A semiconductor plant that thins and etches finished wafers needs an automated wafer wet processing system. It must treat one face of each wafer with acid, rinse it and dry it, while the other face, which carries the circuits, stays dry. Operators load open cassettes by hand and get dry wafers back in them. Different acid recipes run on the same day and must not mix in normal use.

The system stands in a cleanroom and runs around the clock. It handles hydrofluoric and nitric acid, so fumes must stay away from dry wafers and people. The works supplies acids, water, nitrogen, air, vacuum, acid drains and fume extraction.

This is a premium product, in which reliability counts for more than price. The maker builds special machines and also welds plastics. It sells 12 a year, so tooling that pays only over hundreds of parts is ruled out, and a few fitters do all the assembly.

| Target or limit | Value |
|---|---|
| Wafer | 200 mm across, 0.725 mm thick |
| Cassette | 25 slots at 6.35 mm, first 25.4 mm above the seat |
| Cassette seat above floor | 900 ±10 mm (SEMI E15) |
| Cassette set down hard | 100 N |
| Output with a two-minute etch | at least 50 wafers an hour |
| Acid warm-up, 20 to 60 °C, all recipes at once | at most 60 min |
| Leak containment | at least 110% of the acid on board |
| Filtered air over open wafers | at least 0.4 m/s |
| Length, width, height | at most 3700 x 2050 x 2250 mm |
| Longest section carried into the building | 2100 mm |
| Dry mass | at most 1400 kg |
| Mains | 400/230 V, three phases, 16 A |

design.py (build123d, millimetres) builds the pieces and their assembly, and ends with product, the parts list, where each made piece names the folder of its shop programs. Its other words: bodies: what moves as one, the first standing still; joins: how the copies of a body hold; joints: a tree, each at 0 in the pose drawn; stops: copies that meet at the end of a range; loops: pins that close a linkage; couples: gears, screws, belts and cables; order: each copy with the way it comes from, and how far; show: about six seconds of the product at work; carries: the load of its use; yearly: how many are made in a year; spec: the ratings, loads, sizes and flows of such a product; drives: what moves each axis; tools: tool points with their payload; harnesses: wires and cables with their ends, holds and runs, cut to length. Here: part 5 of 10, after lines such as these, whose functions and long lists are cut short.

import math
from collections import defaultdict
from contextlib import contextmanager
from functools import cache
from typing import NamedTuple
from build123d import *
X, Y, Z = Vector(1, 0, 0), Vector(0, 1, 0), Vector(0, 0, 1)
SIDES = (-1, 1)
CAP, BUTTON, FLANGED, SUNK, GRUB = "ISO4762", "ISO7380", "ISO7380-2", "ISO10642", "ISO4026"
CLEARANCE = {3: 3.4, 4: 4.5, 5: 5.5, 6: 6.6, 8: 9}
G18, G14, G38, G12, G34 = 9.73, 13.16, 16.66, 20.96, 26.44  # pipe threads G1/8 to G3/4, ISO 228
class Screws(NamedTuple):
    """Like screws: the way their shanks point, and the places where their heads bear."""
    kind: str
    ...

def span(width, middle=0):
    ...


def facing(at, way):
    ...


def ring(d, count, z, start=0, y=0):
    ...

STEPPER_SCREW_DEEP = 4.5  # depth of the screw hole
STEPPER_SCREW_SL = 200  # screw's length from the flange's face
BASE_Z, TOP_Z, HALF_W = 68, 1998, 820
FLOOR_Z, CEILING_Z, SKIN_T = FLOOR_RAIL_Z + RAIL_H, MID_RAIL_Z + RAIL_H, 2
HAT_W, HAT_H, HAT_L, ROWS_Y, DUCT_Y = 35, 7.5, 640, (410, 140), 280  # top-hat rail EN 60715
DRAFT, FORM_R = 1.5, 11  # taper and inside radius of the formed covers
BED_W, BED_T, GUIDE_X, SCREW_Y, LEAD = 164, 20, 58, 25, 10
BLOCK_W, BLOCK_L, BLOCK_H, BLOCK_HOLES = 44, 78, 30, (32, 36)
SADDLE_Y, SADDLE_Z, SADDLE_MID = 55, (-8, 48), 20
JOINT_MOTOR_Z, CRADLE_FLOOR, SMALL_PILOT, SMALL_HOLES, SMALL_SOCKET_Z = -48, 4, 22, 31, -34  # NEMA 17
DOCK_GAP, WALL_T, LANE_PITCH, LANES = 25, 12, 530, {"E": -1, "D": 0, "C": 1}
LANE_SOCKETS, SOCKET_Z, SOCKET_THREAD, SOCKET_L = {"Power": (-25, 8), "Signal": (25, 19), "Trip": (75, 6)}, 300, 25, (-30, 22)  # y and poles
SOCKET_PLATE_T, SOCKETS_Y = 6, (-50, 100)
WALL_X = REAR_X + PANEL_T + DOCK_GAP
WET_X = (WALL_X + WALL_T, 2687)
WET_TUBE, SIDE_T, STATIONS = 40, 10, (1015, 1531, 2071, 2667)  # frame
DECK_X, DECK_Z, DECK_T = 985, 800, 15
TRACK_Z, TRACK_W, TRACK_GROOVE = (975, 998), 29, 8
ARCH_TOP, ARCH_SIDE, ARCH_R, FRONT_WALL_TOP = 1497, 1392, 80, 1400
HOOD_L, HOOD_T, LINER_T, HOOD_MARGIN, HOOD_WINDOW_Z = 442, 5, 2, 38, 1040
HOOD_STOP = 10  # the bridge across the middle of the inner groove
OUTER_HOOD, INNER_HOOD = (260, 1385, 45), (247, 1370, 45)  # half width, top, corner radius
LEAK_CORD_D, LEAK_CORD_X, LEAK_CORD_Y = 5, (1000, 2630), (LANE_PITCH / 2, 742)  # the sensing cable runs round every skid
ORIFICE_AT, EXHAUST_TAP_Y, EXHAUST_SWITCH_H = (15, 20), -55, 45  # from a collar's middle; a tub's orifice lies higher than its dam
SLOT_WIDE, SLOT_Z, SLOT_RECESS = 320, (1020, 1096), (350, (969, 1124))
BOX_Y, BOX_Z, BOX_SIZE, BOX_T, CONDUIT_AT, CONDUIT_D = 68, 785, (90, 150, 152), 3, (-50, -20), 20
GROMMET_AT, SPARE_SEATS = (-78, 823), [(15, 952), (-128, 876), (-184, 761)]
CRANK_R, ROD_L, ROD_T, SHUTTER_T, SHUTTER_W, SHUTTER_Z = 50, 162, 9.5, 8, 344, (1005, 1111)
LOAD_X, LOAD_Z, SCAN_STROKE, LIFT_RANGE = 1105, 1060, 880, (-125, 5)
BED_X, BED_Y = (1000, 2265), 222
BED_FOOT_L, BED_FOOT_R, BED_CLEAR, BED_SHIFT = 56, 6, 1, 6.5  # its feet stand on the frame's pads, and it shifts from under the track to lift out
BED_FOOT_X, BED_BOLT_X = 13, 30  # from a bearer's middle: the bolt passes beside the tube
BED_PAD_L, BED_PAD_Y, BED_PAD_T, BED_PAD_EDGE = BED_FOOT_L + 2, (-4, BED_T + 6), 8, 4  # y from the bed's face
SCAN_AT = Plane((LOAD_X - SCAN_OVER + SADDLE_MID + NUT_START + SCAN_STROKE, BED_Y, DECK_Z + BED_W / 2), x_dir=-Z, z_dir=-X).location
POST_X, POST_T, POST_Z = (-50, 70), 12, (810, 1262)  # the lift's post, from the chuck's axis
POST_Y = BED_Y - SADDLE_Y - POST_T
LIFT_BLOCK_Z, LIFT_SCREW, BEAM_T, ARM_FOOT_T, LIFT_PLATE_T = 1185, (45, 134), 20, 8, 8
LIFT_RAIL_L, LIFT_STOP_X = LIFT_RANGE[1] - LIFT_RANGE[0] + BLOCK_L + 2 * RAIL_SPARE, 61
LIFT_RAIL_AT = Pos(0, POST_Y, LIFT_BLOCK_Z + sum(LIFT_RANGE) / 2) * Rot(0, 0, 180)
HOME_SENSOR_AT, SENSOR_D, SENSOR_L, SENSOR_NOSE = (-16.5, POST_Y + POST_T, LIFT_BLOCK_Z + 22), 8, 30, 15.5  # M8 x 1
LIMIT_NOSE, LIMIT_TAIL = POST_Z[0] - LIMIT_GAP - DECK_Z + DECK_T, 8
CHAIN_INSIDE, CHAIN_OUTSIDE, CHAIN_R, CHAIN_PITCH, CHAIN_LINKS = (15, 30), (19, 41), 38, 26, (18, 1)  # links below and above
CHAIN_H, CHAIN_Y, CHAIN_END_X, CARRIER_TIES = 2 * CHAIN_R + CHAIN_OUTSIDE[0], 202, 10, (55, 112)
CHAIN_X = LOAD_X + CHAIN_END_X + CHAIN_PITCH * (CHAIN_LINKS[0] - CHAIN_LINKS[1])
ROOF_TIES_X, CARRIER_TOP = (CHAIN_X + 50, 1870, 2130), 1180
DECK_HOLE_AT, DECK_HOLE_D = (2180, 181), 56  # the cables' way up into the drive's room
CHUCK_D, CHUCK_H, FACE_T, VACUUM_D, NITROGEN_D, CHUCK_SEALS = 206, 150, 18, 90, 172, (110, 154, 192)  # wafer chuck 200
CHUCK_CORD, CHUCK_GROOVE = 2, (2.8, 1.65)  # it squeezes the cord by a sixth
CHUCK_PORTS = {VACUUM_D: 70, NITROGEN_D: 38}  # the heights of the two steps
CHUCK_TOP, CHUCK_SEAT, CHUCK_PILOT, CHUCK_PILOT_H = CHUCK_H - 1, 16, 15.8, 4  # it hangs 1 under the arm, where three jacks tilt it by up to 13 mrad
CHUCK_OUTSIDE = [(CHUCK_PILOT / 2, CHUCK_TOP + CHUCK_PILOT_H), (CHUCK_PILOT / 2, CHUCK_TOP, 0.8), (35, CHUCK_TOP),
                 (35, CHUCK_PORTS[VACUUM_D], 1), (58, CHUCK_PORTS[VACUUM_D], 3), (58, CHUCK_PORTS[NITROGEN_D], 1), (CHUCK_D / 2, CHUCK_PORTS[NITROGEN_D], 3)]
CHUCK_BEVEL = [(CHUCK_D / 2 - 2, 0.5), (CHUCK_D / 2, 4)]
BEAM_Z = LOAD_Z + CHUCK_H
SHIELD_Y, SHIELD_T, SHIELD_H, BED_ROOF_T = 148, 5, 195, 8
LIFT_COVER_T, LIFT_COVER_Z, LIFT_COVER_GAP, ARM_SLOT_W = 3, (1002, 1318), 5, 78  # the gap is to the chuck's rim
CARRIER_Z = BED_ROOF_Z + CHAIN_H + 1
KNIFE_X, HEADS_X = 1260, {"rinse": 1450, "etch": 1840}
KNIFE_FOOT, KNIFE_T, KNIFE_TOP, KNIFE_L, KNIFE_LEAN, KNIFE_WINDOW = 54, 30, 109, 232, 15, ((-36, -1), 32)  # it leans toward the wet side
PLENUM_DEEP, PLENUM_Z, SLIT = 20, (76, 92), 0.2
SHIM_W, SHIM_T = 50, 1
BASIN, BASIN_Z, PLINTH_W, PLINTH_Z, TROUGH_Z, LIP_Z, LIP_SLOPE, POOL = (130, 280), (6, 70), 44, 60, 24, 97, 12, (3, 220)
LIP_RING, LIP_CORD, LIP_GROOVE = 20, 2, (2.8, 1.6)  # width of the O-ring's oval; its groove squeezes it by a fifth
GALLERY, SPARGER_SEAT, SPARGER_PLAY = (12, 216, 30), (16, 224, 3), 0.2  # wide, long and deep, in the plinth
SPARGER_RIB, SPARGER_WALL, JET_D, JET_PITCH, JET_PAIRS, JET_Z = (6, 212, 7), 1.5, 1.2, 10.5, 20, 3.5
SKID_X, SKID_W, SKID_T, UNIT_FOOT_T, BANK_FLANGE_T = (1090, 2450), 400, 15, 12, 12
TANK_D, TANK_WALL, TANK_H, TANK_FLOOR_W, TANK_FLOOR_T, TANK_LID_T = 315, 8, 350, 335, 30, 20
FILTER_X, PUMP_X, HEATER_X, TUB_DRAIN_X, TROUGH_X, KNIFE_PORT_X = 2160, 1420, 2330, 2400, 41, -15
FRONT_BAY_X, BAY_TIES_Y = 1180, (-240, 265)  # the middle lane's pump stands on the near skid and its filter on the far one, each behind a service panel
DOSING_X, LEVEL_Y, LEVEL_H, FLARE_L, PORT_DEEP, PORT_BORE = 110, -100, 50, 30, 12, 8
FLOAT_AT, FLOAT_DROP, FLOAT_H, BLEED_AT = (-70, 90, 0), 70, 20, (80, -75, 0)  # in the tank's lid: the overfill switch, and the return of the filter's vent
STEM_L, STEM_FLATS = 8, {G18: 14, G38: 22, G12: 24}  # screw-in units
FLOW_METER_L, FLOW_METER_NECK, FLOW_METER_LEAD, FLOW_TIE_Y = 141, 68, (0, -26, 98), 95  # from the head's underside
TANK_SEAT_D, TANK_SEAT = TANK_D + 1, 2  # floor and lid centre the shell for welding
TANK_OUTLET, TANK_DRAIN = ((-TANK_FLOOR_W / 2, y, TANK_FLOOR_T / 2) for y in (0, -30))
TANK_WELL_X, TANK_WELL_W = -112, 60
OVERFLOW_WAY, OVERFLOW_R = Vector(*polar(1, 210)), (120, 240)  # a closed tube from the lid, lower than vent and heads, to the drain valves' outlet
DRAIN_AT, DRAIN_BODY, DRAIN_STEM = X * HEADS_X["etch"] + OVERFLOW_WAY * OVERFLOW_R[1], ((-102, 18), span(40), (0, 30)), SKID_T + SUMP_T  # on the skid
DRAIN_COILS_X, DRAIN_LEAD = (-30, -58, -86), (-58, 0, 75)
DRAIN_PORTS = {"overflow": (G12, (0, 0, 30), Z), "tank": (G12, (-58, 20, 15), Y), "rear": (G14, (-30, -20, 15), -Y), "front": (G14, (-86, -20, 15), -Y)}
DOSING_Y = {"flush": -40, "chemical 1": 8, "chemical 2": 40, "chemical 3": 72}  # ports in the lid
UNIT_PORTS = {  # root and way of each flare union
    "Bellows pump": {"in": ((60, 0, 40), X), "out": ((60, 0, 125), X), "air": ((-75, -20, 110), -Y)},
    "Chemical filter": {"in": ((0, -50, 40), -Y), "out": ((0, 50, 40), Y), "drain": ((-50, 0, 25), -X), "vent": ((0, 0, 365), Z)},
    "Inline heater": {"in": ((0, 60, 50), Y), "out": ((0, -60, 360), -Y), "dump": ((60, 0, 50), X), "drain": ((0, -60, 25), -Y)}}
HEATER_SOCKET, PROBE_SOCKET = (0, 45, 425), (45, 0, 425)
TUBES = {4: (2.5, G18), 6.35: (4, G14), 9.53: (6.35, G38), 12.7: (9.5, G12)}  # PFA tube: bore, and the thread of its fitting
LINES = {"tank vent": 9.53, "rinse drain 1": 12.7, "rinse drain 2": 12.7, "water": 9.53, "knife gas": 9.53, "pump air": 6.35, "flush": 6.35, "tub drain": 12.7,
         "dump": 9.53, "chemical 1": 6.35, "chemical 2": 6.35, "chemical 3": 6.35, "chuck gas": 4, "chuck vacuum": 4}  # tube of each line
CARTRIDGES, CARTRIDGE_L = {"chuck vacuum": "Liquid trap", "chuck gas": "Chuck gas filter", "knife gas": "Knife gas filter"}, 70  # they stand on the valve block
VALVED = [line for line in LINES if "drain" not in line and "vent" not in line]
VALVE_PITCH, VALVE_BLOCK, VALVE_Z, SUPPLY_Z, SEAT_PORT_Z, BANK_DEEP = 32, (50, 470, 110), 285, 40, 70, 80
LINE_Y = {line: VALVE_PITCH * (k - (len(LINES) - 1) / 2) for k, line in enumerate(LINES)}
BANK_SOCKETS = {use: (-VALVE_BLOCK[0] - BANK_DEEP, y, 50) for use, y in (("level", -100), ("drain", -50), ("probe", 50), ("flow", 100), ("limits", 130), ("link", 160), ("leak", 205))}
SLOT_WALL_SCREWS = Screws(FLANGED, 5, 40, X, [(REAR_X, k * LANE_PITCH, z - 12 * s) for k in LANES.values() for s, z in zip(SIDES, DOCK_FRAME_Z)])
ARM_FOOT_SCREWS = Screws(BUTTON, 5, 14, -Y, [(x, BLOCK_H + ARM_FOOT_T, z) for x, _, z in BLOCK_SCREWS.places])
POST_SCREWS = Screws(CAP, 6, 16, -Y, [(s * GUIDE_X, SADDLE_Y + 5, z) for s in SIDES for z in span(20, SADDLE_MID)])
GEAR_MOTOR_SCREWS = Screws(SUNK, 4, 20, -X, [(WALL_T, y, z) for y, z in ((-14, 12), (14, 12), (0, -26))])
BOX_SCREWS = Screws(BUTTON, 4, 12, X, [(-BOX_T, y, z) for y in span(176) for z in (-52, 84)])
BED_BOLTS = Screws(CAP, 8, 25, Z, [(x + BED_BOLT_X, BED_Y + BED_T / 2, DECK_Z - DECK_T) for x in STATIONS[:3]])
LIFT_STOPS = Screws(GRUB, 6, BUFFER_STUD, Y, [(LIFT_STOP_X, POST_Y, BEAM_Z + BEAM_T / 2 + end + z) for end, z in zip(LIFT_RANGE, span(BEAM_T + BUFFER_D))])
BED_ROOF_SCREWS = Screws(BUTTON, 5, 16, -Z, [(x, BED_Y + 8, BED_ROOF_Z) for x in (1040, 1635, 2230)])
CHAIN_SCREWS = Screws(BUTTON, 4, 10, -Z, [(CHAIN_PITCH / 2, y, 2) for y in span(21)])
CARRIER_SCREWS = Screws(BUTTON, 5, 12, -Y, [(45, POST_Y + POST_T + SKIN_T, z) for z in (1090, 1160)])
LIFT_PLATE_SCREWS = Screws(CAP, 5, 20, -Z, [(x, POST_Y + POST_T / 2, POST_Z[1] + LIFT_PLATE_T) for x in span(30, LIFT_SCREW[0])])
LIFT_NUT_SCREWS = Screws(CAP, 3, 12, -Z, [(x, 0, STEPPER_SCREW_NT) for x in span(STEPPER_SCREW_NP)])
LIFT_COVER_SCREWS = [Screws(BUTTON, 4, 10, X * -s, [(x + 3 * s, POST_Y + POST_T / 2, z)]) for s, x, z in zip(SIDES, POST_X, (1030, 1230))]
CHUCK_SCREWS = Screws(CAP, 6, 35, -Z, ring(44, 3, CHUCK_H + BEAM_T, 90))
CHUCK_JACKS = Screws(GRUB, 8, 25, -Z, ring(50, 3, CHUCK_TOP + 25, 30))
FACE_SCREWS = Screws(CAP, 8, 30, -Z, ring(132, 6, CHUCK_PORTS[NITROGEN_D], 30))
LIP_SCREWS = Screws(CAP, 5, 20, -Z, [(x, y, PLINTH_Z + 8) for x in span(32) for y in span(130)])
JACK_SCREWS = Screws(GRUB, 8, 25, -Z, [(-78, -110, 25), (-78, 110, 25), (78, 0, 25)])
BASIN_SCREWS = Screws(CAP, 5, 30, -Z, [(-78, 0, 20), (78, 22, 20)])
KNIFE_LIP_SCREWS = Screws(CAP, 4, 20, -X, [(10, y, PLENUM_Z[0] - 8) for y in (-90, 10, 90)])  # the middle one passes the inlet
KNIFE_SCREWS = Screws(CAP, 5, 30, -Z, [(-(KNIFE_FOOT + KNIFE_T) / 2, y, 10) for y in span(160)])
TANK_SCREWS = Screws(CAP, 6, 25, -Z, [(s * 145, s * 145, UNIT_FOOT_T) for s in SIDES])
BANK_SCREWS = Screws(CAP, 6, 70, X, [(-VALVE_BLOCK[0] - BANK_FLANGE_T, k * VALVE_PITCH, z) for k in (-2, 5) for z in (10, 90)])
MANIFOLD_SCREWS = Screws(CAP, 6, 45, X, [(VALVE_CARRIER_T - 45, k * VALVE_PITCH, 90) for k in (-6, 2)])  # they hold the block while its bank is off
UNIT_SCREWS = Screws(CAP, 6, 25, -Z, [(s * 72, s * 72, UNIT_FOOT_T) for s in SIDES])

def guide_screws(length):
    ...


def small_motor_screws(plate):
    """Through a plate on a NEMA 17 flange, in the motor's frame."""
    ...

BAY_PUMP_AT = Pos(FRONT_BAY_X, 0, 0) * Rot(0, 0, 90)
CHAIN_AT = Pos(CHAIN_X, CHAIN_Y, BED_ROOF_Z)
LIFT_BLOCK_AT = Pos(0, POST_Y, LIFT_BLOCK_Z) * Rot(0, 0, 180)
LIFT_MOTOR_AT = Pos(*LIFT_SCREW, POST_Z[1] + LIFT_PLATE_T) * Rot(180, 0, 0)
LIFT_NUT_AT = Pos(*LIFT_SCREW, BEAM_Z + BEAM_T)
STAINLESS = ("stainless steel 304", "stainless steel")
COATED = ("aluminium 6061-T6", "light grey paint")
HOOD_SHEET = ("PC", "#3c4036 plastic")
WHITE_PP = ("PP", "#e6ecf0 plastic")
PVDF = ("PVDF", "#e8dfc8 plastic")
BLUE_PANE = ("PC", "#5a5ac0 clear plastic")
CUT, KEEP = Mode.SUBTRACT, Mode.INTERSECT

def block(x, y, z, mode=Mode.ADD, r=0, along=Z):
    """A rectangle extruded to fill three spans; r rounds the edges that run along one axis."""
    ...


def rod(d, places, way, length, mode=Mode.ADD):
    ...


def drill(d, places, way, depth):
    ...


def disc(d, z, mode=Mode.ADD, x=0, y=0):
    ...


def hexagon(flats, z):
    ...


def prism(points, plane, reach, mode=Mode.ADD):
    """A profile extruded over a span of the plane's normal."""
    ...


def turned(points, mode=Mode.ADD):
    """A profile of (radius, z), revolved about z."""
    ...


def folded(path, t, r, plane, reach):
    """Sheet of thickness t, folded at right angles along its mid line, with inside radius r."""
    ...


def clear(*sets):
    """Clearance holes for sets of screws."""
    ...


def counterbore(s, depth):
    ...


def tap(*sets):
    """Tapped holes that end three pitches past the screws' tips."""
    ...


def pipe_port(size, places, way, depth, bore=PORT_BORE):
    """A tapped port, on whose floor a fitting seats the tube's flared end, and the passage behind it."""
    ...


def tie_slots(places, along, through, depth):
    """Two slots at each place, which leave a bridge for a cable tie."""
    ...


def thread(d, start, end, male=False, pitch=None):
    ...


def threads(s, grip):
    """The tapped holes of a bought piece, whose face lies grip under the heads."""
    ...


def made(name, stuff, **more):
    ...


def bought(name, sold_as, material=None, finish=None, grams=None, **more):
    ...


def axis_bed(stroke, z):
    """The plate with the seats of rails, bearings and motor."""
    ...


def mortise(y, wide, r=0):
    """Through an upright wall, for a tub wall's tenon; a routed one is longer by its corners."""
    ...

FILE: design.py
@made("Slot wall", WHITE_PP)
def make_slot_wall():
    box = Pos(0, BOX_Y, BOX_Z)
    with BuildPart() as wall:
        block((0, WALL_T), span(LANE_PITCH), (BASE_Z + 2, FRONT_WALL_TOP))
        block((0, 4), span(SLOT_RECESS[0]), SLOT_RECESS[1], CUT, 6, X)
        block((0, WALL_T), span(SLOT_WIDE), SLOT_Z, CUT, 4, X)
        for y in span(LANE_PITCH):
            mortise(y, 2 * WALL_T, 4.5)
        drill(32, (0, *GROMMET_AT), X, WALL_T)
        drill(9, box.position, X, WALL_T)
        drill(SOCKET_THREAD + 0.5, [(0, y, SOCKET_Z) for y, _ in LANE_SOCKETS.values()], X, WALL_T)
        clear(GEAR_MOTOR_SCREWS.moved(box))
        tap(BOX_SCREWS.moved(box)._replace(length=15), SLOT_WALL_SCREWS.moved(Pos(-WALL_X, 0, 0)))
        drill(6, [(0, *p) for p in SPARE_SEATS], X, WALL_T / 2)
    return wall.part


for use, (_, poles) in LANE_SOCKETS.items():
    bought(f"{use} socket", f"bulkhead socket M23 on both sides, {poles} poles, IP67, screw-in M25 x 1.5", "stainless steel 316", "stainless steel", 75,
           threads=[thread(SOCKET_THREAD, (0, 0, -WALL_T - SOCKET_PLATE_T), (0, 0, 0), True)])


@cache
def make_lane_socket():
    with BuildPart() as body:
        disc(SOCKET_THREAD, (-WALL_T - SOCKET_PLATE_T, 0))
        hexagon(30, (0, 5))
        disc(23, SOCKET_L)
        for z in SOCKET_L:
            disc(19, span(3, z), CUT)
    return body.part


@made("Socket plate", STAINLESS)
def make_socket_plate():
    """It is the nut of a lane's three sockets, which clamp the plastic wall against it."""
    with BuildPart() as plate:
        block((-SOCKET_PLATE_T, 0), SOCKETS_Y, span(50), r=10, along=X)
        drill(SOCKET_THREAD, [(0, y, 0) for y, _ in LANE_SOCKETS.values()], -X, SOCKET_PLATE_T)  # M25 x 1.5
    return plate.part


@bought("Wall grommet", "blind grommet 45, hole 32, panel 12", "rubber EPDM", "light grey rubber", 12)
def make_wall_grommet():
    with BuildPart() as grommet:
        turned([(0, 2), (13, 2), (15, -3), (22.5, -3, 2), (22.5, 0), (16.05, 0), (16.05, WALL_T), (12, WALL_T), (12, 4), (0, 4)])
    return grommet.part


def hood_frame(half, top, r):
    y, z, foot, window = half - HOOD_T / 2, top - HOOD_T / 2, TRACK_Z[1] - TRACK_GROOVE, span(HOOD_L - 2 * HOOD_MARGIN)
    with BuildPart() as hood:
        folded([(-y, 0), (-y, z - foot), (y, z - foot), (y, 0)], HOOD_T, r - HOOD_T, Plane.YZ, span(HOOD_L))
        block(window, span(LANE_PITCH), (HOOD_WINDOW_Z - foot, top - r - 4 - foot), CUT, 4, Y)
        block(window, span(2 * (half - r - 15)), span(20, z - foot), CUT, 4)  # roof light
    return hood.part


def hood_liner(half, top, r):
    inset, foot = HOOD_T + LINER_T / 2, TRACK_Z[1] - TRACK_GROOVE
    y, z = half - inset, top - inset - foot
    with BuildPart() as liner:
        folded([(-y, 12), (-y, z), (y, z), (y, 12)], LINER_T, r - HOOD_T - LINER_T, Plane.YZ, span(HOOD_L - 10))
    return liner.part


@made("Outer hood", HOOD_SHEET)
def make_outer_hood():
    return hood_frame(*OUTER_HOOD)


@made("Inner hood", HOOD_SHEET)
def make_inner_hood():
    frame = hood_frame(*INNER_HOOD)
    with BuildPart() as hood:
        add(frame)
        for x in span(HOOD_L):
            block(span(HOOD_STOP, x), span(LANE_PITCH), (0, TRACK_GROOVE + 1), CUT)  # it meets the track's bridge
    return hood.part


@made("Outer hood pane", BLUE_PANE)
def make_outer_hood_pane():
    return hood_liner(*OUTER_HOOD)


@made("Inner hood pane", BLUE_PANE)
def make_inner_hood_pane():
    return hood_liner(*INNER_HOOD)


# ================================================================ A lane: shutter (origin where the motor's shaft enters the slot wall)
def box_form(inset):
    deep, wide, high = BOX_SIZE
    with BuildPart() as form:
        block((inset - deep, 0), span(wide - 2 * inset), span(high - 2 * inset), r=FORM_R - inset, along=X)
        draft(form.faces().sort_by(Axis.X)[1:-1], Plane.YZ.offset(-deep / 2), -2 * DRAFT)
        fillet(form.faces().sort_by(Axis.X)[0].edges(), 2 * BOX_T + 1 - inset)
    return form.part


@made("Shutter box", ("ABS", "#eef3ef plastic"))
def make_shutter_box():
    _, wide, high = BOX_SIZE
    with BuildPart() as box:
        add(box_form(0))
        block((-BOX_T, 0), span(wide + 56), span(high + 28, 4))
        add(box_form(BOX_T), mode=CUT)
        drill(CONDUIT_D, (*CONDUIT_AT, -high / 2 - 1), Z, 2 * BOX_T)
        clear(BOX_SCREWS)
    return box.part


@bought("Conduit", "conduit 20 x 16, 200 long", "PVC", "black plastic", 28)
def make_conduit():
    with BuildPart() as conduit:
        disc(CONDUIT_D - 0.1, (-192, 8))
        disc(CONDUIT_D - 4, (-192, 8), CUT)
    return conduit.part


GEAR_MOTOR = "worm gear motor 24 V 8 W, 30 rpm, 1 N m, self-locking, with end switches and plug lead, shaft 8"


@bought("Shutter motor", GEAR_MOTOR, "zinc and steel", "zinc steel", 330, threads=threads(GEAR_MOTOR_SCREWS, WALL_T))
def make_shutter_motor():
    with BuildPart() as motor:
        block((-34, 0), span(40), (-33, 20), r=4, along=X)
        disc(30, (20, 65), x=-17)
        drill(8.1, (0, 0, 0), -X, 25.1)
        tap(GEAR_MOTOR_SCREWS)
    return motor.part


@bought("Shutter motor shaft", GEAR_MOTOR, "stainless steel 316", "stainless steel", 25)
def make_shutter_motor_shaft():
    with BuildPart() as shaft:
        rod(8, (-25, 0, 0), X, 26 + WALL_T + SHUTTER_T)
        block((WALL_T, 30), span(8), (-4, -3), CUT)
    return shaft.part


CRANK_SCREW = Screws(GRUB, 4, 6, Z, [(SHUTTER_T / 2, 0, -9)])


def lever(length, width, thick):
    with BuildSketch(Plane((0, 0, length / 2), x_dir=Z, z_dir=X)) as outline:
        SlotCenterToCenter(length, width)
    extrude(outline.sketch, amount=thick)


@made("Shutter crank", ("stainless steel 316", "stainless steel"))
def make_shutter_crank():
    with BuildPart() as crank:
        lever(CRANK_R, 20, SHUTTER_T)
        drill(8, (0, 0, 0), X, SHUTTER_T)
        drill(4, (0, 0, CRANK_R), X, SHUTTER_T)
        drill(4, (SHUTTER_T / 2, 0, 0), -Z, 10)
    return crank.part


@made("Shutter rod", PVDF)
def make_shutter_rod():
    with BuildPart() as link:
        lever(ROD_L, 18, ROD_T)
        drill(5.2, [(0, 0, 0), (0, 0, ROD_L)], X, ROD_T)
    return link.part


@bought("Shoulder screw", "shoulder screw 5 x 10, M4, A4, with locking patch", "stainless steel 316", "stainless steel", 4, threads=[thread(4, (0, 0, 0), (0, 0, -8), True)])
def make_shoulder_screw():
    with BuildPart() as screw:
        turned([(0, -8), (2, -8), (2, 0), (2.5, 0), (2.5, 10), (4.5, 10), (4.5, 14), (0, 14)])
        with BuildSketch(Plane.XY.offset(14)):
            RegularPolygon(1.25, 6, major_radius=False)
        extrude(amount=-2, mode=CUT)
    return screw.part


SHUTTER_PIN_Z = BOX_Z + CRANK_R + ROD_L


@made("Shutter", ("PVC", "#24262a plastic"))
def make_shutter():
    low, high, half = SHUTTER_Z[0] - SHUTTER_PIN_Z, SHUTTER_Z[1] - SHUTTER_PIN_Z, SHUTTER_W / 2
    tab = [(BOX_Y - 14, low, 4), (BOX_Y - 14, -12, 8), (BOX_Y + 14, -12, 8), (BOX_Y + 14, low, 4)]
    with BuildPart() as shutter:
        prism([(-half, low, 3), *tab, (half, low, 3), (half, high, 3), (-half, high, 3)], Plane.YZ, (0, SHUTTER_T))
        drill(4, (0, BOX_Y, 0), X, SHUTTER_T)
    return shutter.part


@made("Shutter guide", WHITE_PP)
def make_shutter_guide():
    """It laps the shutter's sides and its top edge. The crank's dead centres end the stroke. The groove is open at the top: with the rod's screw out, the shutter lifts away."""
    travel, lap, rim = SHUTTER_Z[1] - SHUTTER_Z[0] + 2 * CRANK_R, 8, 14
    with BuildPart() as guide:
        block((0, 15), span(SHUTTER_W + 2 * rim), span(travel + 2 * rim))
        block((0, 15), span(SHUTTER_W - 2 * lap), (-travel, travel / 2 - lap), CUT, 4, X)
        block((0, SHUTTER_T + 1.3), span(SHUTTER_W + 1), (-travel / 2 - 1.5, travel), CUT, 3, X)
    return guide.part


# ================================================================ A lane: scan bed, lift and chuck
def bed_arches():
    """What is milled from the bed's lower edge between and behind its feet."""
    feet = [SCAN_AT.position.X - x - BED_FOOT_X for x in (BED_X[1] + 2 * BED_FOOT_L, *STATIONS[2::-1])]
    return [((BED_W / 2 - BED_CLEAR, BED_W / 2 + 3 * DECK_T), (-BED_T - 3, 0), (a + BED_FOOT_L / 2, b - BED_FOOT_L / 2), BED_FOOT_R) for a, b in zip(feet, feet[1:])]


@made("Scan bed", COATED)
def make_scan_bed():
    """Its three feet pass through the deck, and are bolted on the frame's machined pads, against their edges."""
    own, ends = SCAN_AT.inverse(), [SCAN_AT.position.X - x for x in BED_X[::-1]]
    with BuildPart() as bed:
        block((BED_W / 2, BED_W / 2 + DECK_T - BED_PAD_T), (-BED_T, 0), ends)
        axis_bed(SCAN_STROKE, ends)
        for *spans, r in bed_arches():
            block(*spans, CUT, r, Y)
        tap(BED_BOLTS.moved(own), BED_ROOF_SCREWS.moved(own))
    return bed.part


@made("Bed roof", WHITE_PP)
def make_bed_roof():
    own = Pos(-BED_X[0], -BED_Y, -DECK_Z - BED_W)
    with BuildPart() as roof:
        block((DECK_X + 2 - BED_X[0], BED_X[1] + 4 - BED_X[0]), (2 - SADDLE_Y, BED_T), (0, BED_ROOF_T))
        block(span(60, DECK_HOLE_AT[0] + 15 - BED_X[0]), span(30, CHAIN_Y - BED_Y - 3), (0, BED_ROOF_T), CUT, 10)
        tie_slots([(x - BED_X[0], CHAIN_Y - BED_Y, 0) for x in ROOF_TIES_X], X, Z, BED_ROOF_T)
        clear(BED_ROOF_SCREWS.moved(own))
        tap(CHAIN_SCREWS.moved(own * CHAIN_AT))
    return roof.part


def chain_band(high, wide, mode):
    bend = -CHAIN_LINKS[0] * CHAIN_PITCH
    with BuildSketch(Plane.XZ) as band:
        with Locations((bend, CHAIN_H / 2)):
            Circle(CHAIN_R + high / 2)
            Circle(CHAIN_R - high / 2, mode=CUT)
            Rectangle(CHAIN_H, CHAIN_H, align=(Align.MIN, Align.CENTER), mode=CUT)
        for s, links in zip(SIDES, CHAIN_LINKS):
            with Locations((bend, CHAIN_H / 2 + s * CHAIN_R)):
                Rectangle((links + 1) * CHAIN_PITCH, high, align=(Align.MIN, Align.CENTER))
    extrude(band.sketch, amount=wide / 2, both=True, mode=mode)


@bought("Drag chain", f"drag chain 15 x 30 inside, R {CHAIN_R}, travel {SCAN_STROKE}, acid-proof", "PP", "black plastic", 150)
def make_drag_chain():
    """Its origin is under the fixed end."""
    bend = Pos(-CHAIN_LINKS[0] * CHAIN_PITCH, 0, CHAIN_H / 2)
    links = [bend * Pos((k + 0.5) * CHAIN_PITCH, 0, s * CHAIN_R) for s, count in zip(SIDES, CHAIN_LINKS) for k in range(count)]
    with BuildPart() as links_in_row:
        chain_band(*CHAIN_OUTSIDE, Mode.ADD)
        chain_band(*CHAIN_INSIDE, CUT)
        with Locations(*links, *(bend * Rot(0, -45 * (k + 0.5), 0) * Pos(0, 0, CHAIN_R) for k in range(4))):
            Box(CHAIN_PITCH / 2, CHAIN_INSIDE[1], CHAIN_OUTSIDE[0] + 5, mode=CUT)  # between the cross bars
        clear(CHAIN_SCREWS.moved(Pos(), Pos(LOAD_X + CHAIN_END_X - CHAIN_X, 0, CHAIN_H - 2)))
        block((0, CHAIN_PITCH), span(CHAIN_INSIDE[1]), (2, CHAIN_OUTSIDE[0]), CUT)
    return links_in_row.part


@made("Chain carrier", ("stainless steel 316", "stainless steel"))
def make_chain_carrier():
    y, z, (first, second) = POST_Y + POST_T + SKIN_T / 2, CARRIER_Z + SKIN_T / 2, CARRIER_TIES
    with BuildPart() as carrier:
        folded([(y, CARRIER_TOP), (y, z), (CHAIN_Y + 20, z)], SKIN_T, SKIN_T, Plane.YZ, (CHAIN_END_X, second + 20))
        block((first + 20, second + 12), span(24, CHAIN_Y - 10), span(SKIN_T, z), CUT, 8)
        drill(CLEARANCE[4], [(CHAIN_END_X + x, CHAIN_Y + across, CARRIER_Z) for x, across, _ in CHAIN_SCREWS.places], Z, SKIN_T)
        tie_slots([(first, CHAIN_Y, CARRIER_Z)], X, Z, SKIN_T)
        tie_slots([(second, y - SKIN_T / 2, CARRIER_TOP - 20)], Z, Y, SKIN_T)
        clear(CARRIER_SCREWS)
    return carrier.part


SENSOR_THREAD = [thread(SENSOR_D, (0, 0, -SENSOR_NOSE), (0, 0, 0), True, 1)]


@bought("Home sensor", "inductive sensor M8 x 1, flush, 1.5 mm, PNP 24 V, with lead and lock nut", "stainless steel 316", "stainless steel", 12, threads=SENSOR_THREAD)
def make_barrel_sensor(nose=SENSOR_NOSE, tail=SENSOR_L - SENSOR_NOSE):
    with BuildPart() as sensor:
        disc(SENSOR_D, (-nose, tail))
        hexagon(13, (0, 4))
    return sensor.part


bought("Limit sensor", "inductive sensor M8 x 1, all metals, 2 mm, PNP 24 V, PTFE coated, with lead and lock nut", "stainless steel 316", "stainless steel", 13,
       threads=[thread(SENSOR_D, (0, 0, -LIMIT_NOSE), (0, 0, 0), True, 1)])


@made("Splash shield", WHITE_PP)
def make_splash_shield():
    """Welded to deck, dam and end wall, it parts the wet tub from the drive's dry room. Behind the bed it is bent over as a duct from the end wall's grille,
    so that clean air sweeps the drive and leaves by the post's slot, at 0.7 m/s."""
    m, step, long = SHIELD_T / 2, BED_X[1] + 3 - DECK_X, WET_X[1] - DECK_X
    with BuildPart() as shield:
        block((0, step), (-SHIELD_T, 0), (0, SHIELD_H))
        block((0, long), (-SHIELD_T, 0), (0, BED_W - SHIELD_T - 2))
        folded([(-m, 0), (-m, BED_W + m), (LANE_PITCH / 2 - WALL_T - SHIELD_Y, BED_W + m)], SHIELD_T, SHIELD_T, Plane.YZ, (step + SHIELD_T, long))
    return shield.part


# The carriage's pieces have their origin on the floor, under the chuck's axis.
SADDLE_ON_CARRIAGE = Pos(SADDLE_MID - SCAN_AT.position.X, 0, 0) * SCAN_AT


@made("Lift post", COATED)
def make_lift_post():
    """Beside the motor it rises to the cover's lid, and closes its back."""
    (left, right), (low, high), step, top = POST_X, POST_Z, LIFT_SCREW[0] - 30, LIFT_COVER_Z[1] - LIFT_COVER_T - 1
    with BuildPart() as post:
        prism([(left, low), (right, low), (right, high), (step, high, 6), (step, top), (left, top)], Plane.XZ, (-POST_Y - POST_T, -POST_Y))
        counterbore(POST_SCREWS.moved(SADDLE_ON_CARRIAGE), POST_T)
        tap(guide_screws(LIFT_RAIL_L).moved(LIFT_RAIL_AT), LIFT_STOPS)
        tap(LIFT_PLATE_SCREWS, CARRIER_SCREWS, *LIFT_COVER_SCREWS)
        drill(SENSOR_D, HOME_SENSOR_AT, -Y, POST_T)
    return post.part


@made("Lift motor plate", COATED)
def make_lift_motor_plate():
    with BuildPart() as plate:
        block(span(48, LIFT_SCREW[0]), (LIFT_SCREW[1] - 21, POST_Y + POST_T), (POST_Z[1], POST_Z[1] + LIFT_PLATE_T), r=4)
        drill(SMALL_PILOT + 0.5, LIFT_MOTOR_AT.position, -Z, LIFT_PLATE_T)
        clear(LIFT_PLATE_SCREWS, small_motor_screws(LIFT_PLATE_T).moved(LIFT_MOTOR_AT))
    return plate.part


LIFT_MOTOR = "sealed stepper NEMA 17, 1.7 A, IP67, epoxy coated, potted lead, with PTFE-coated lead screw Tr8 x 2 x 200 and dry-running PEEK nut"
LIFT_NUT_SEAT = 103.5  # the underside of the nut's flange, in the unit's frame
bought("Lift motor", LIFT_MOTOR, "aluminium and steel", "black paint", 274, threads=[thread(3, p, Vector(p) - Z * STEPPER_SCREW_DEEP) for p in small_motor_screws(0).places])
bought("Lift screw", LIFT_MOTOR, "stainless steel 304", "stainless steel", 67, threads=[thread(8, (0, 0, 3), (0, 0, STEPPER_SCREW_SL), True, 2)])
bought("Lift nut", LIFT_MOTOR, "PEEK", "#b8a888 plastic", 2, threads=[thread(8, (0, 0, LIFT_NUT_SEAT - 10), (0, 0, LIFT_NUT_SEAT + 5), False, 2)])


@made("Chuck arm", ("aluminium 6061-T6", "dark grey paint"))
def make_chuck_arm():
    """It passes over the open baths, and is coated with PTFE. The boss of its nut meets the lift's two stops."""
    back, (x, y) = POST_Y - BLOCK_H, LIFT_SCREW
    beam = [(-35, -35, 30), (35, -35, 30), (35, y - 16, 9), (LIFT_STOP_X + 5, y - 16, 6), (LIFT_STOP_X + 5, y + 16, 3), (x - 16, y + 16, 6), (x - 16, back, 8), (-35, back)]
    with BuildPart() as arm:
        prism(beam, Plane.XY, (BEAM_Z, BEAM_Z + BEAM_T))
        block((-35, 25), (back - ARM_FOOT_T, back), (LIFT_BLOCK_Z - 27, BEAM_Z))
        drill(10.5, LIFT_NUT_AT.position, -Z, BEAM_T)
        clear(ARM_FOOT_SCREWS.moved(LIFT_BLOCK_AT), CHUCK_SCREWS.moved(Pos(0, 0, LOAD_Z)))
        drill(CHUCK_SEAT, (0, 0, BEAM_Z), Z, BEAM_T)
        tap(LIFT_NUT_SCREWS.moved(LIFT_NUT_AT), CHUCK_JACKS.moved(Pos(0, 0, LOAD_Z)))
    return arm.part


@made("Lift cover", ("PP", "#8a8f98 plastic"))
def make_lift_cover():
    """A box with lid and floor, open only for the arm. The floor keeps wear from the baths, and clean air from the drive's room rises in behind it."""
    t, back, (low, high) = LIFT_COVER_T, POST_Y + POST_T, LIFT_COVER_Z
    left, right, front = POST_X[0] - t / 2, POST_X[1] + t / 2, CHUCK_D / 2 + LIFT_COVER_GAP + t / 2
    flaps, edge = front + 2 * t, SHIELD_Y - 2
    with BuildPart() as cover:
        folded([(left, back), (left, front), (right, front), (right, back)], t, t, Plane.XY, (low + 2 * t + 1, high - 2 * t - 1))
        folded([(edge, low + t / 2), (front, low + t / 2), (front, high - t / 2), (back, high - t / 2)], t, t, Plane.YZ, (POST_X[0] + t + 1, POST_X[1] - t - 1))
        for x in (left, right):
            block(span(t, x), (flaps, back), (low, high))
        for y, z in ((edge, low + t / 2), (back, high - t / 2)):
            block((POST_X[0] + 1, POST_X[1] - 1), (flaps, y), span(t, z))
        block(span(ARM_SLOT_W), span(2 * t, front), (BEAM_Z + LIFT_RANGE[0] - 3, BEAM_Z + BEAM_T + LIFT_RANGE[1] + 3), CUT, 3, Y)
        clear(*LIFT_COVER_SCREWS)
    return cover.part


@made("Chuck body", PVDF)
def make_chuck_body():
    """z = 0 is the plane of the pads, on which the wafer hangs."""
    with BuildPart() as body:
        turned([(0, FACE_T), (CHUCK_D / 2, FACE_T), *CHUCK_OUTSIDE[::-1], (0, CHUCK_TOP + CHUCK_PILOT_H)])
        for d, wide, deep in [(d, *CHUCK_GROOVE) for d in CHUCK_SEALS] + [(VACUUM_D, 6, 3), (NITROGEN_D, 6, 3)]:
            a, b = span(wide, d / 2)
            turned([(a, FACE_T), (b, FACE_T), (b, FACE_T + deep), (a, FACE_T + deep)], CUT)
        for d, top in CHUCK_PORTS.items():
            pipe_port(G18, (d / 2, 0, top), -Z, top, 4)
        clear(FACE_SCREWS)
        tap(CHUCK_SCREWS)
    return body.part


@made("Chuck face", PVDF)
def make_chuck_face():
    with BuildPart() as face:
        turned([(0, 0.5), *CHUCK_BEVEL, (CHUCK_D / 2, FACE_T), (0, FACE_T)])
        rod(14, ring(VACUUM_D, 6, 0), Z, 1)  # vacuum pads
        drill(10, ring(VACUUM_D, 6, 0), Z, 0.3)
        drill(2, ring(VACUUM_D, 6, 0) + ring(NITROGEN_D, 24, 0), Z, FACE_T)  # nitrogen leaves over the wafer's rim
        tap(FACE_SCREWS)
    return face.part


CHUCK_RINGS = dict(zip(("Inner O-ring", "Middle O-ring", "Outer O-ring"), CHUCK_SEALS))
for name, d in CHUCK_RINGS.items():
    bought(name, f"ORING {d - CHUCK_CORD}x{CHUCK_CORD}", "rubber FFKM")


@cache
def make_o_ring(d):
    with BuildPart() as seal:
        Torus(d / 2, CHUCK_CORD / 2)
    return seal.part


# ================================================================ A lane: heads and knife (origin on the riser, under the slot)
@made("Basin", PVDF)
def make_basin():
    wide, long = BASIN
    with BuildPart() as basin:
        block(span(wide), span(long), BASIN_Z, r=16)
        block(span(wide + 50), span(long), (BASIN_Z[0], 22), r=16)
        block(span(wide - 12), span(long - 12), (PLINTH_Z, BASIN_Z[1]), CUT, 10)
        for s in SIDES:
            block((s * PLINTH_W / 2, s * (wide / 2 - 6)), span(long - 12), (TROUGH_Z, PLINTH_Z), CUT, 10)  # trough
            pipe_port(G12, (s * TROUGH_X, 0, BASIN_Z[0]), Z, TROUGH_Z)
        for across, along, deep in (GALLERY, SPARGER_SEAT):
            block(span(across), span(along), (PLINTH_Z - deep, PLINTH_Z), CUT, 5.5)
        pipe_port(G12, (0, 0, BASIN_Z[0]), Z, PLINTH_Z)  # inlet
        tap(LIP_SCREWS, JACK_SCREWS)
        counterbore(BASIN_SCREWS, 2)
    return basin.part


@made("Sparger", PVDF)
def make_sparger():
    """The lip block clamps it over the basin's gallery, where it stops the inlet's jet. Its 40 holes are smaller together than the inlet, and share the flow along the slot.
    They blow sideways against the lip block's walls, so that the liquid rises calm."""
    (across, along, deep), (wide, long, high) = SPARGER_SEAT, SPARGER_RIB
    with BuildPart() as sparger:
        block(span(across - SPARGER_PLAY), span(along - SPARGER_PLAY), (-deep, 0), r=6)
        block(span(wide), span(long), (0, high), r=2)
        with BuildSketch(Plane.XY.offset(-deep)):
            SlotOverall(long - 2 * SPARGER_WALL, wide - 2 * SPARGER_WALL, rotation=90)
        extrude(amount=deep + high - SPARGER_WALL, mode=CUT)
        drill(JET_D, [(-wide / 2, JET_PITCH * (k - (JET_PAIRS - 1) / 2), JET_Z) for k in range(JET_PAIRS)], X, wide)
    return sparger.part


@bought("Lip seal", "O-ring 158 x 2, FFKM, laid as an oval", "rubber FFKM", "black rubber", 3)
def make_lip_seal():
    with BuildPart() as seal:
        with BuildSketch(mode=Mode.PRIVATE) as oval:
            SlotCenterToCenter(POOL[1], LIP_RING, rotation=90)
        with BuildSketch(oval.wire() ^ 0):
            Circle(LIP_CORD / 2)
        sweep(path=oval.wire())
    return seal.part


@made("Lip block", PVDF)
def make_lip_block():
    """The liquid rises in the slot, and spills over two lips that slope away from it."""
    top, half, land = LIP_Z - PLINTH_Z, 10, POOL[0] / 2 + 0.5
    edge = top - (half - land) * math.tan(math.radians(LIP_SLOPE))
    with BuildPart() as lips:
        block(span(PLINTH_W), span(POOL[1] + 32), (0, 8), r=4)
        prism([(-half, 0), (half, 0), (half, edge), (land, top), (-land, top), (-half, edge)], Plane.XZ, span(POOL[1] + 12))
        block(span(10), span(POOL[1]), (0, top - 8), CUT, 4.5)
        with BuildSketch():
            SlotOverall(POOL[1], POOL[0], rotation=90)
        extrude(amount=top, mode=CUT)
        with BuildSketch():
            SlotCenterToCenter(POOL[1], LIP_RING + LIP_GROOVE[0], rotation=90)
            SlotCenterToCenter(POOL[1], LIP_RING - LIP_GROOVE[0], rotation=90, mode=CUT)
        extrude(amount=LIP_GROOVE[1], mode=CUT)
        clear(LIP_SCREWS.moved(Pos(0, 0, -PLINTH_Z)))
    return lips.part


@made("Knife body", PVDF)
def make_knife_body():
    """400 l/min leave its slit at 155 m/s, 2 under the wafer."""
    with BuildPart() as body:
        prism([(-KNIFE_FOOT, 0), (0, 0), (0, KNIFE_TOP), (-3, KNIFE_TOP), (-KNIFE_T, KNIFE_TOP - 15), (-KNIFE_T, 10), (-KNIFE_FOOT, 10)], Plane.XZ, span(KNIFE_L))
        block((-PLENUM_DEEP, 0), span(POOL[1] - 6), PLENUM_Z, CUT, 5, X)
        block((-SLIT, 0), span(POOL[1] - 6), (sum(PLENUM_Z) / 2, KNIFE_TOP), CUT)
        pipe_port(G38, (KNIFE_PORT_X, 0, 0), Z, PLENUM_Z[0] + 4)
        tap(KNIFE_LIP_SCREWS)
        clear(KNIFE_SCREWS)
    return body.part


@made("Knife shim", WHITE_PP)
def make_knife_shim():
    """One lies under each end of the knife. They are picked from 0.3 to 1.7 thick, in steps of 0.1, to set the slit parallel to the wafer"""
    with BuildPart() as shim:
        block((-KNIFE_FOOT, 0), span(SHIM_W), (-SHIM_T, 0), r=3)
        drill(CLEARANCE[KNIFE_SCREWS.d], (KNIFE_SCREWS.places[0][0], 0, 0), -Z, SHIM_T)
    return shim.part


@made("Knife lip", PVDF)
def make_knife_lip():
    with BuildPart() as lip:
        prism([(0, PLENUM_Z[0] - 18), (10, PLENUM_Z[0] - 18), (10, KNIFE_TOP - 7), (3, KNIFE_TOP), (0, KNIFE_TOP)], Plane.XZ, span(KNIFE_L))
        clear(KNIFE_LIP_SCREWS)
    return lip.part


# ================================================================ A lane: chemical unit, in the sump
@made("Skid", WHITE_PP)
def make_skid():
    with BuildPart() as skid:
        block(SKID_X, span(SKID_W), (-SKID_T, 0), r=10)
        drill(SENSOR_D, (SKID_X[1], 0, -SKID_T / 2), -X, SENSOR_NOSE + 4)
        tap(TANK_SCREWS.moved(Pos(HEADS_X["etch"], 0, 0)), UNIT_SCREWS.moved(BAY_PUMP_AT, *[Pos(x, 0, 0) for x in (FRONT_BAY_X, FILTER_X, PUMP_X, HEATER_X)]))
        drill(G34, DRAIN_AT, -Z, SKID_T)
    return skid.part


@made("Tank floor", PVDF)
def make_tank_floor():
    with BuildPart() as floor:
        block(span(TANK_FLOOR_W), span(TANK_FLOOR_W), (0, TANK_FLOOR_T), r=15)
        drill(TANK_SEAT_D, (0, 0, TANK_FLOOR_T), -Z, TANK_SEAT)
        with BuildSketch(Plane.XY.offset(10)), Locations((TANK_WELL_X, TANK_DRAIN[1] / 2)):
            SlotCenterToCenter(-TANK_DRAIN[1], TANK_WELL_W, rotation=90)  # pump and drain draw from this well
        extrude(amount=TANK_FLOOR_T, mode=CUT)
        pipe_port(G12, [TANK_OUTLET, TANK_DRAIN], X, 40)
        counterbore(TANK_SCREWS, TANK_FLOOR_T)
    return floor.part


@made("Tank shell", PVDF)
def make_tank_shell():
    with BuildPart() as shell:
        disc(TANK_D, (-TANK_SEAT, TANK_H + TANK_SEAT))
        disc(TANK_D - 2 * TANK_WALL, (-TANK_SEAT, TANK_H + TANK_SEAT), CUT)
    return shell.part

@made("Tank lid", PVDF)
def make_tank_lid():
    with BuildPart() as lid:
        disc(TANK_D + 16, (-TANK_LID_T, 0))
        drill(TANK_SEAT_D, (0, 0, -TANK_LID_T), Z, TANK_SEAT)
        drill(G12, [(0, LEVEL_Y, 0), FLOAT_AT], -Z, TANK_LID_T)  # level sensor and overfill switch
        pipe_port(G38, (-DOSING_X, 0, 0), -Z, TANK_LID_T)  # vent
        pipe_port(G12, [OVERFLOW_WAY * OVERFLOW_R[0], *((s * TROUGH_X, 0, 0) for s in SIDES)], -Z, TANK_LID_T)
        pipe_port(G14, [BLEED_AT, *((DOSING_X, y, 0) for y in DOSING_Y.values())], -Z, TANK_LID_T, 4)
    return lid.part


def foot_and_ports(unit):
    block(span(168), span(168), (0, UNIT_FOOT_T), r=8)
    clear(UNIT_SCREWS)
    for at, way in UNIT_PORTS[unit].values():
        rod(22, at, way, FLARE_L)
        drill(PORT_BORE, at, way, FLARE_L)


@bought("Bellows pump", "air-driven PTFE bellows pump with pulse damper and air regulator, 10 l/min, 4 bar", "PTFE", "white plastic", 6500)
def make_bellows_pump():
    with BuildPart() as pump:
        block(span(120), span(70), (10, 150), r=6)
        rod(120, (0, -130, 90), Y, 260)
        disc(100, (150, 260))  # damper
        block((-90, -60), span(40), span(40, 110), r=4)  # the regulator sets the stroke rate, and so the flow
        disc(28, (130, 165), x=-75)
        foot_and_ports("Bellows pump")
    return pump.part


@bought("Chemical filter", "PFA filter housing 10 inch with PTFE cartridge 0.1 um, drain, and vent with 0.8 orifice", "PFA", "white plastic", 1800)
def make_chemical_filter():
    with BuildPart() as housing:
        turned([(0, 10), (55, 10), (55, 70), (62, 70), (62, 100), (46, 100), (46, 370, 30), (0, 370)])
        foot_and_ports("Chemical filter")
    return housing.part


@bought("Inline heater", "PFA inline heater 230 V 1500 W with Pt100, thermostat and thermal fuse", "PFA", "white plastic", 4200)
def make_inline_heater():
    with BuildPart() as heater:
        disc(130, (10, 400))
        block(span(90), span(90), (400, 450), r=8)  # terminal box
        drill(16, HEATER_SOCKET, -Y, 1.5)
        drill(10, PROBE_SOCKET, -X, 1.5)
        foot_and_ports("Inline heater")
    return heater.part


@bought("Level sensor", "ultrasonic level sensor G1/2, 30 to 400 mm, 24 V, 4 to 20 mA, socket M12", "PVDF", "#e8dfc8 plastic", 50,
        threads=[thread(G12, (0, 0, -14), (0, 0, 0), True)])
def make_level_sensor():
    with BuildPart() as sensor:
        disc(G12, (-14, LEVEL_H - 10))
        hexagon(27, (0, 8))
        disc(12, (0, LEVEL_H))
    return sensor.part


@bought("Overfill switch", "float switch G1/2, two contacts that open as the float rises, 24 V, with lead", "PVDF", "#e8dfc8 plastic", 45,
        threads=[thread(G12, (0, 0, -14), (0, 0, 0), True)])
def make_overfill_switch():
    with BuildPart() as switch:
        disc(G12, (-14, 0))
        hexagon(27, (0, 8))
        disc(8, (-FLOAT_DROP, FLOAT_H))
        disc(18, (4 - FLOAT_DROP, 30 - FLOAT_DROP))
    return switch.part


@bought("Drain valves", "block of 3 PTFE diaphragm solenoid valves, 24 V 4 W, spring-closed, with hand overrides, open overflow port, sealed bulkhead stem G3/4 with port G3/8, and lead", "PFA", "white plastic", 620,
        threads=[thread(G34, (0, 0, -DRAIN_STEM), (0, 0, 0), True)])
def make_drain_valves():
    """Tank, filter and heater empty through it by gravity. Its stem passes skid and sump floor, and takes the works' acid drain from below."""
    top = DRAIN_BODY[2][1]
    with BuildPart() as valves:
        block(*DRAIN_BODY, r=4)
        rod(26, [(x, 0, top) for x in DRAIN_COILS_X], Z, DRAIN_LEAD[2] - top)
        disc(G34, (-DRAIN_STEM, 0))
        pipe_port(G38, (0, 0, -DRAIN_STEM), Z, DRAIN_STEM)
        for size, at, out in DRAIN_PORTS.values():
            pipe_port(size, at, -out, top, PORT_BORE if size == G12 else 4)
    return valves.part


@bought("Leak sensor", "leak sensing cable 9 m, fluoropolymer, with switching head M8 x 1, 24 V, two contacts that open when wet or dead, and PNP output, with lead and lock nut", "PFA", "white plastic", 330,
        threads=[thread(SENSOR_D, (-SENSOR_NOSE, 0, 0), (0, 0, 0), True, 1)])
def make_leak_sensor():
    """Its head is screwed into the middle skid's end. The cable lies on the sump's floor, and a puddle anywhere along it trips the head."""
    (front, back), (aisle, side), z = (x - SKID_X[1] for x in LEAK_CORD_X), LEAK_CORD_Y, (LEAK_CORD_D - SKID_T) / 2
    half = [(10, aisle), (front, aisle), (front, side), (back, side)]
    head = facing((0, 0, 0), X) * Rot(0, 0, 30) * make_barrel_sensor()
    with BuildPart() as sensor:
        with BuildLine() as lay:
            FilletPolyline(*[(x, y, z) for x, y in [(10, -3), *half, *((x, -y) for x, y in half[::-1])]], radius=40)
        with BuildSketch(lay.wire() ^ 0):
            Circle(LEAK_CORD_D / 2)
        sweep(path=lay.wire())
        add(head)
    return sensor.part


@bought("Exhaust switch", "differential pressure switch 20 to 200 Pa, G1/8, two contacts that open under 60 Pa, 24 V, with potted lead", "PVDF", "#e8dfc8 plastic", 40,
        threads=[thread(G18, (0, 0, -WALL_T), (0, 0, 0), True)])
def make_exhaust_switch():
    """Its stem looks into a collar, so that it feels the drop across the orifice: it opens at 70% of the flow, whether hoods and shutter are shut or not."""
    with BuildPart() as switch:
        turned([(1.5, -WALL_T), (G18 / 2, -WALL_T), (G18 / 2, 8), (20, 8), (20, EXHAUST_SWITCH_H - 10, 3), (6, EXHAUST_SWITCH_H - 10), (6, EXHAUST_SWITCH_H), (0, EXHAUST_SWITCH_H), (0, 0), (1.5, 0)])
        hexagon(19, (0, 8))
    return switch.part


def screw_in_body(port, d, neck, length):
    """A unit that stands between a port and its fitting: a stem with a captive seal below, and the same port again on top."""
    disc(port, (-STEM_L, 0))
    hexagon(STEM_FLATS[port], (0, neck))
    turned([(0, neck), (d / 2, neck, 3), (d / 2, length, 3), (0, length)])
    pipe_port(port, (0, 0, length), -Z, length + STEM_L, PORT_BORE if port >= G38 else 4)


def stem_thread(port):
    return [thread(port, (0, 0, -STEM_L), (0, 0, 0), True)]


bought("Liquid trap", "vacuum guard G1/8, clear bowl 20 ml with water-repelling PTFE membrane", "PFA", "white plastic", 45, threads=stem_thread(G18))
bought("Chuck gas filter", "in-line gas filter G1/8, PTFE membrane 0.003 um, 50 l/min", "PFA", "white plastic", 40, threads=stem_thread(G18))
bought("Knife gas filter", "in-line gas filter G3/8, PTFE membrane 0.003 um, 500 l/min", "PFA", "white plastic", 80, threads=stem_thread(G38))


@cache
def make_cartridge(port, d):
    with BuildPart() as cartridge:
        screw_in_body(port, d, 8, CARTRIDGE_L)
    return cartridge.part


@bought("Flow meter", "PFA ultrasonic flow meter G1/2, 0.5 to 10 l/min, 24 V, 4 to 20 mA, with lead", "PFA", "white plastic", 220, threads=stem_thread(G12))
def make_flow_meter():
    """Its neck passes deck and riser, and screws into the etch head's inlet."""
    _, y, z = FLOW_METER_LEAD
    with BuildPart() as meter:
        block(span(28), (y, -10), span(44, z), r=3, along=Y)
        screw_in_body(G12, 36, FLOW_METER_NECK, FLOW_METER_L)
    return meter.part


def valve_passages():
    """Diameter, mouth, way and depth. A supply passes from the back through its valve to the top; a drain or vent goes straight from the top to the back."""
    thick, _, high = VALVE_BLOCK
    for line, d in LINES.items():
        (bore, port), y, top = TUBES[d], LINE_Y[line], (-thick / 2, LINE_Y[line], high)
        yield from ((port, (0, y, SUPPLY_Z), -X, PORT_DEEP), (port, top, -Z, PORT_DEEP))
        if line not in VALVED:
            yield from ((12, (0, y, SUPPLY_Z), -X, thick / 2 + 8), (PORT_BORE, top, -Z, high - SUPPLY_Z))
        else:
            bore = max(4, math.ceil(bore))
            yield from ((bore, (0, y, SUPPLY_Z), -X, thick), (bore + 1, (-thick, y, SEAT_PORT_Z), X, thick / 2 + 5), (bore, top, -Z, high - SEAT_PORT_Z))


@made("Valve block", PVDF)
def make_valve_block():
    """It lies on the steel carrier, whose window shows the ports for the works' lines."""
    thick, long, high = VALVE_BLOCK
    with BuildPart() as manifold:
        block((-thick, 0), span(long), (0, high))
        for passage in valve_passages():
            drill(*passage)
        clear(BANK_SCREWS)
        counterbore(MANIFOLD_SCREWS, thick)
    return manifold.part


@bought("Valve bank", "flange-mounted bank of 10 PTFE diaphragm solenoid valves in a stainless clamp frame 12 thick, with seals and flow adjusters, 24 V 6 W, spring-closed, "
        "vacuum valve 3/2 latching with switch, IO-Link head with separate valve supply and 6 sockets for sensors and outside valves", "PTFE and stainless steel 316", "dark grey plastic", 5600)
def make_valve_bank():
    face, (first, last) = -VALVE_BLOCK[0], (LINE_Y[VALVED[k]] for k in (0, -1))
    across = (first - VALVE_PITCH / 2, last + VALVE_PITCH / 2)
    with BuildPart() as bank:
        block((face - BANK_FLANGE_T, face), across, (0, 100), r=4, along=X)
        for y in map(LINE_Y.get, VALVED):
            block((face - BANK_DEEP, face), span(VALVE_PITCH - 4, y), (28, 82), r=3, along=X)
            rod(10, (face - 30, y, 28), -Z, 14)  # the adjuster's knob
        block((face - BANK_DEEP, face + 20 - BANK_DEEP), across, (24, 82), r=4, along=X)
        drill(10, list(BANK_SOCKETS.values()), X, 1.5)
        clear(BANK_SCREWS)
    return bank.part


# ================================================================ Control gear, behind the upper doors
# A plate's frame here: x along it, y up, z out of its face.
class Device(NamedTuple):
    """A unit for the top-hat rail 35 x 7.5, EN 60715. Its terminals are named from left to right."""
    sold_as: str
    wide: float
    high: float
    deep: float
    nose: float
    shoulder: float
    grams: float
    top: str
    bottom: str
    sockets: tuple = ()
    tier: str = ""  # a second row of terminals, in front of the last

    def terminals(self):
        """The mouth of each terminal, by its name."""
        rows = ((self.top.split(), 1, 22), (self.bottom.split(), -1, 22), (self.tier.split(), -1 if self.bottom else 1, 52))
        return {name: Vector(self.wide * ((k + 0.5) / len(row) - 0.5), s * self.high / 2, HAT_H + z) for row, s, z in rows for k, name in enumerate(row)}

    def socket(self, k):
        """The mouth of a socket on its front."""
        return Vector(self.wide * ((k + 0.5) / len(self.sockets) - 0.5), 0, HAT_H + self.deep)


def series(names, count):
    return " ".join(f"{name}{k + 1}" for k in range(count) for name in names.split())


SOCKETS = {"RJ45": (14, 13.5, 2), "IDC 20": (31, 6.6, 6.5), "USB-A": (16.5, 8.5, 2), "fitting": (4, 4, 8), "Micro-Fit 2x3": (10.5, 7.5, 6),
           "pluggable 3.81 2": (9, 11.5, 6), "pluggable 3.81 4": (16.5, 11.5, 6), "pluggable 5.08 3": (16, 15.5, 8), "pluggable 5.08 6": (31.5, 15.5, 8)}
POLES = ("1 3 5", "2 4 6")
ENCODER = "P G DATA+ DATA-"  # supply and RS-485 pair of an absolute encoder
RAIL_DEVICES = {
    "Mains terminals": Device("rail terminal set 4 mm2, bridged neutrals, and earths with rail foot", 100, 48, 42, 33, 32, 170, series("n", 8) + " " + series("pe", 8), series("N", 8) + " " + series("PE", 8)),
    "Main breaker": Device("circuit breaker 3-pole C16 400 V", 53.4, 85, 68, 45, 44, 204, *POLES),
    "Contactor": Device("safety contactor 3-pole 25 A with mirror contact and make contact 24 V 10 A, coil 24 V DC", 55, 85, 97, 51, 68, 254, "1 3 5", "2 4 6 A1 A2 21 22 13 14"),
    "Heater breaker": Device("residual current circuit breaker 3-pole with neutral, B10, 30 mA, 400 V", 71.4, 85, 68, 45, 44, 420, "n 1 3 5", "N 2 4 6"),
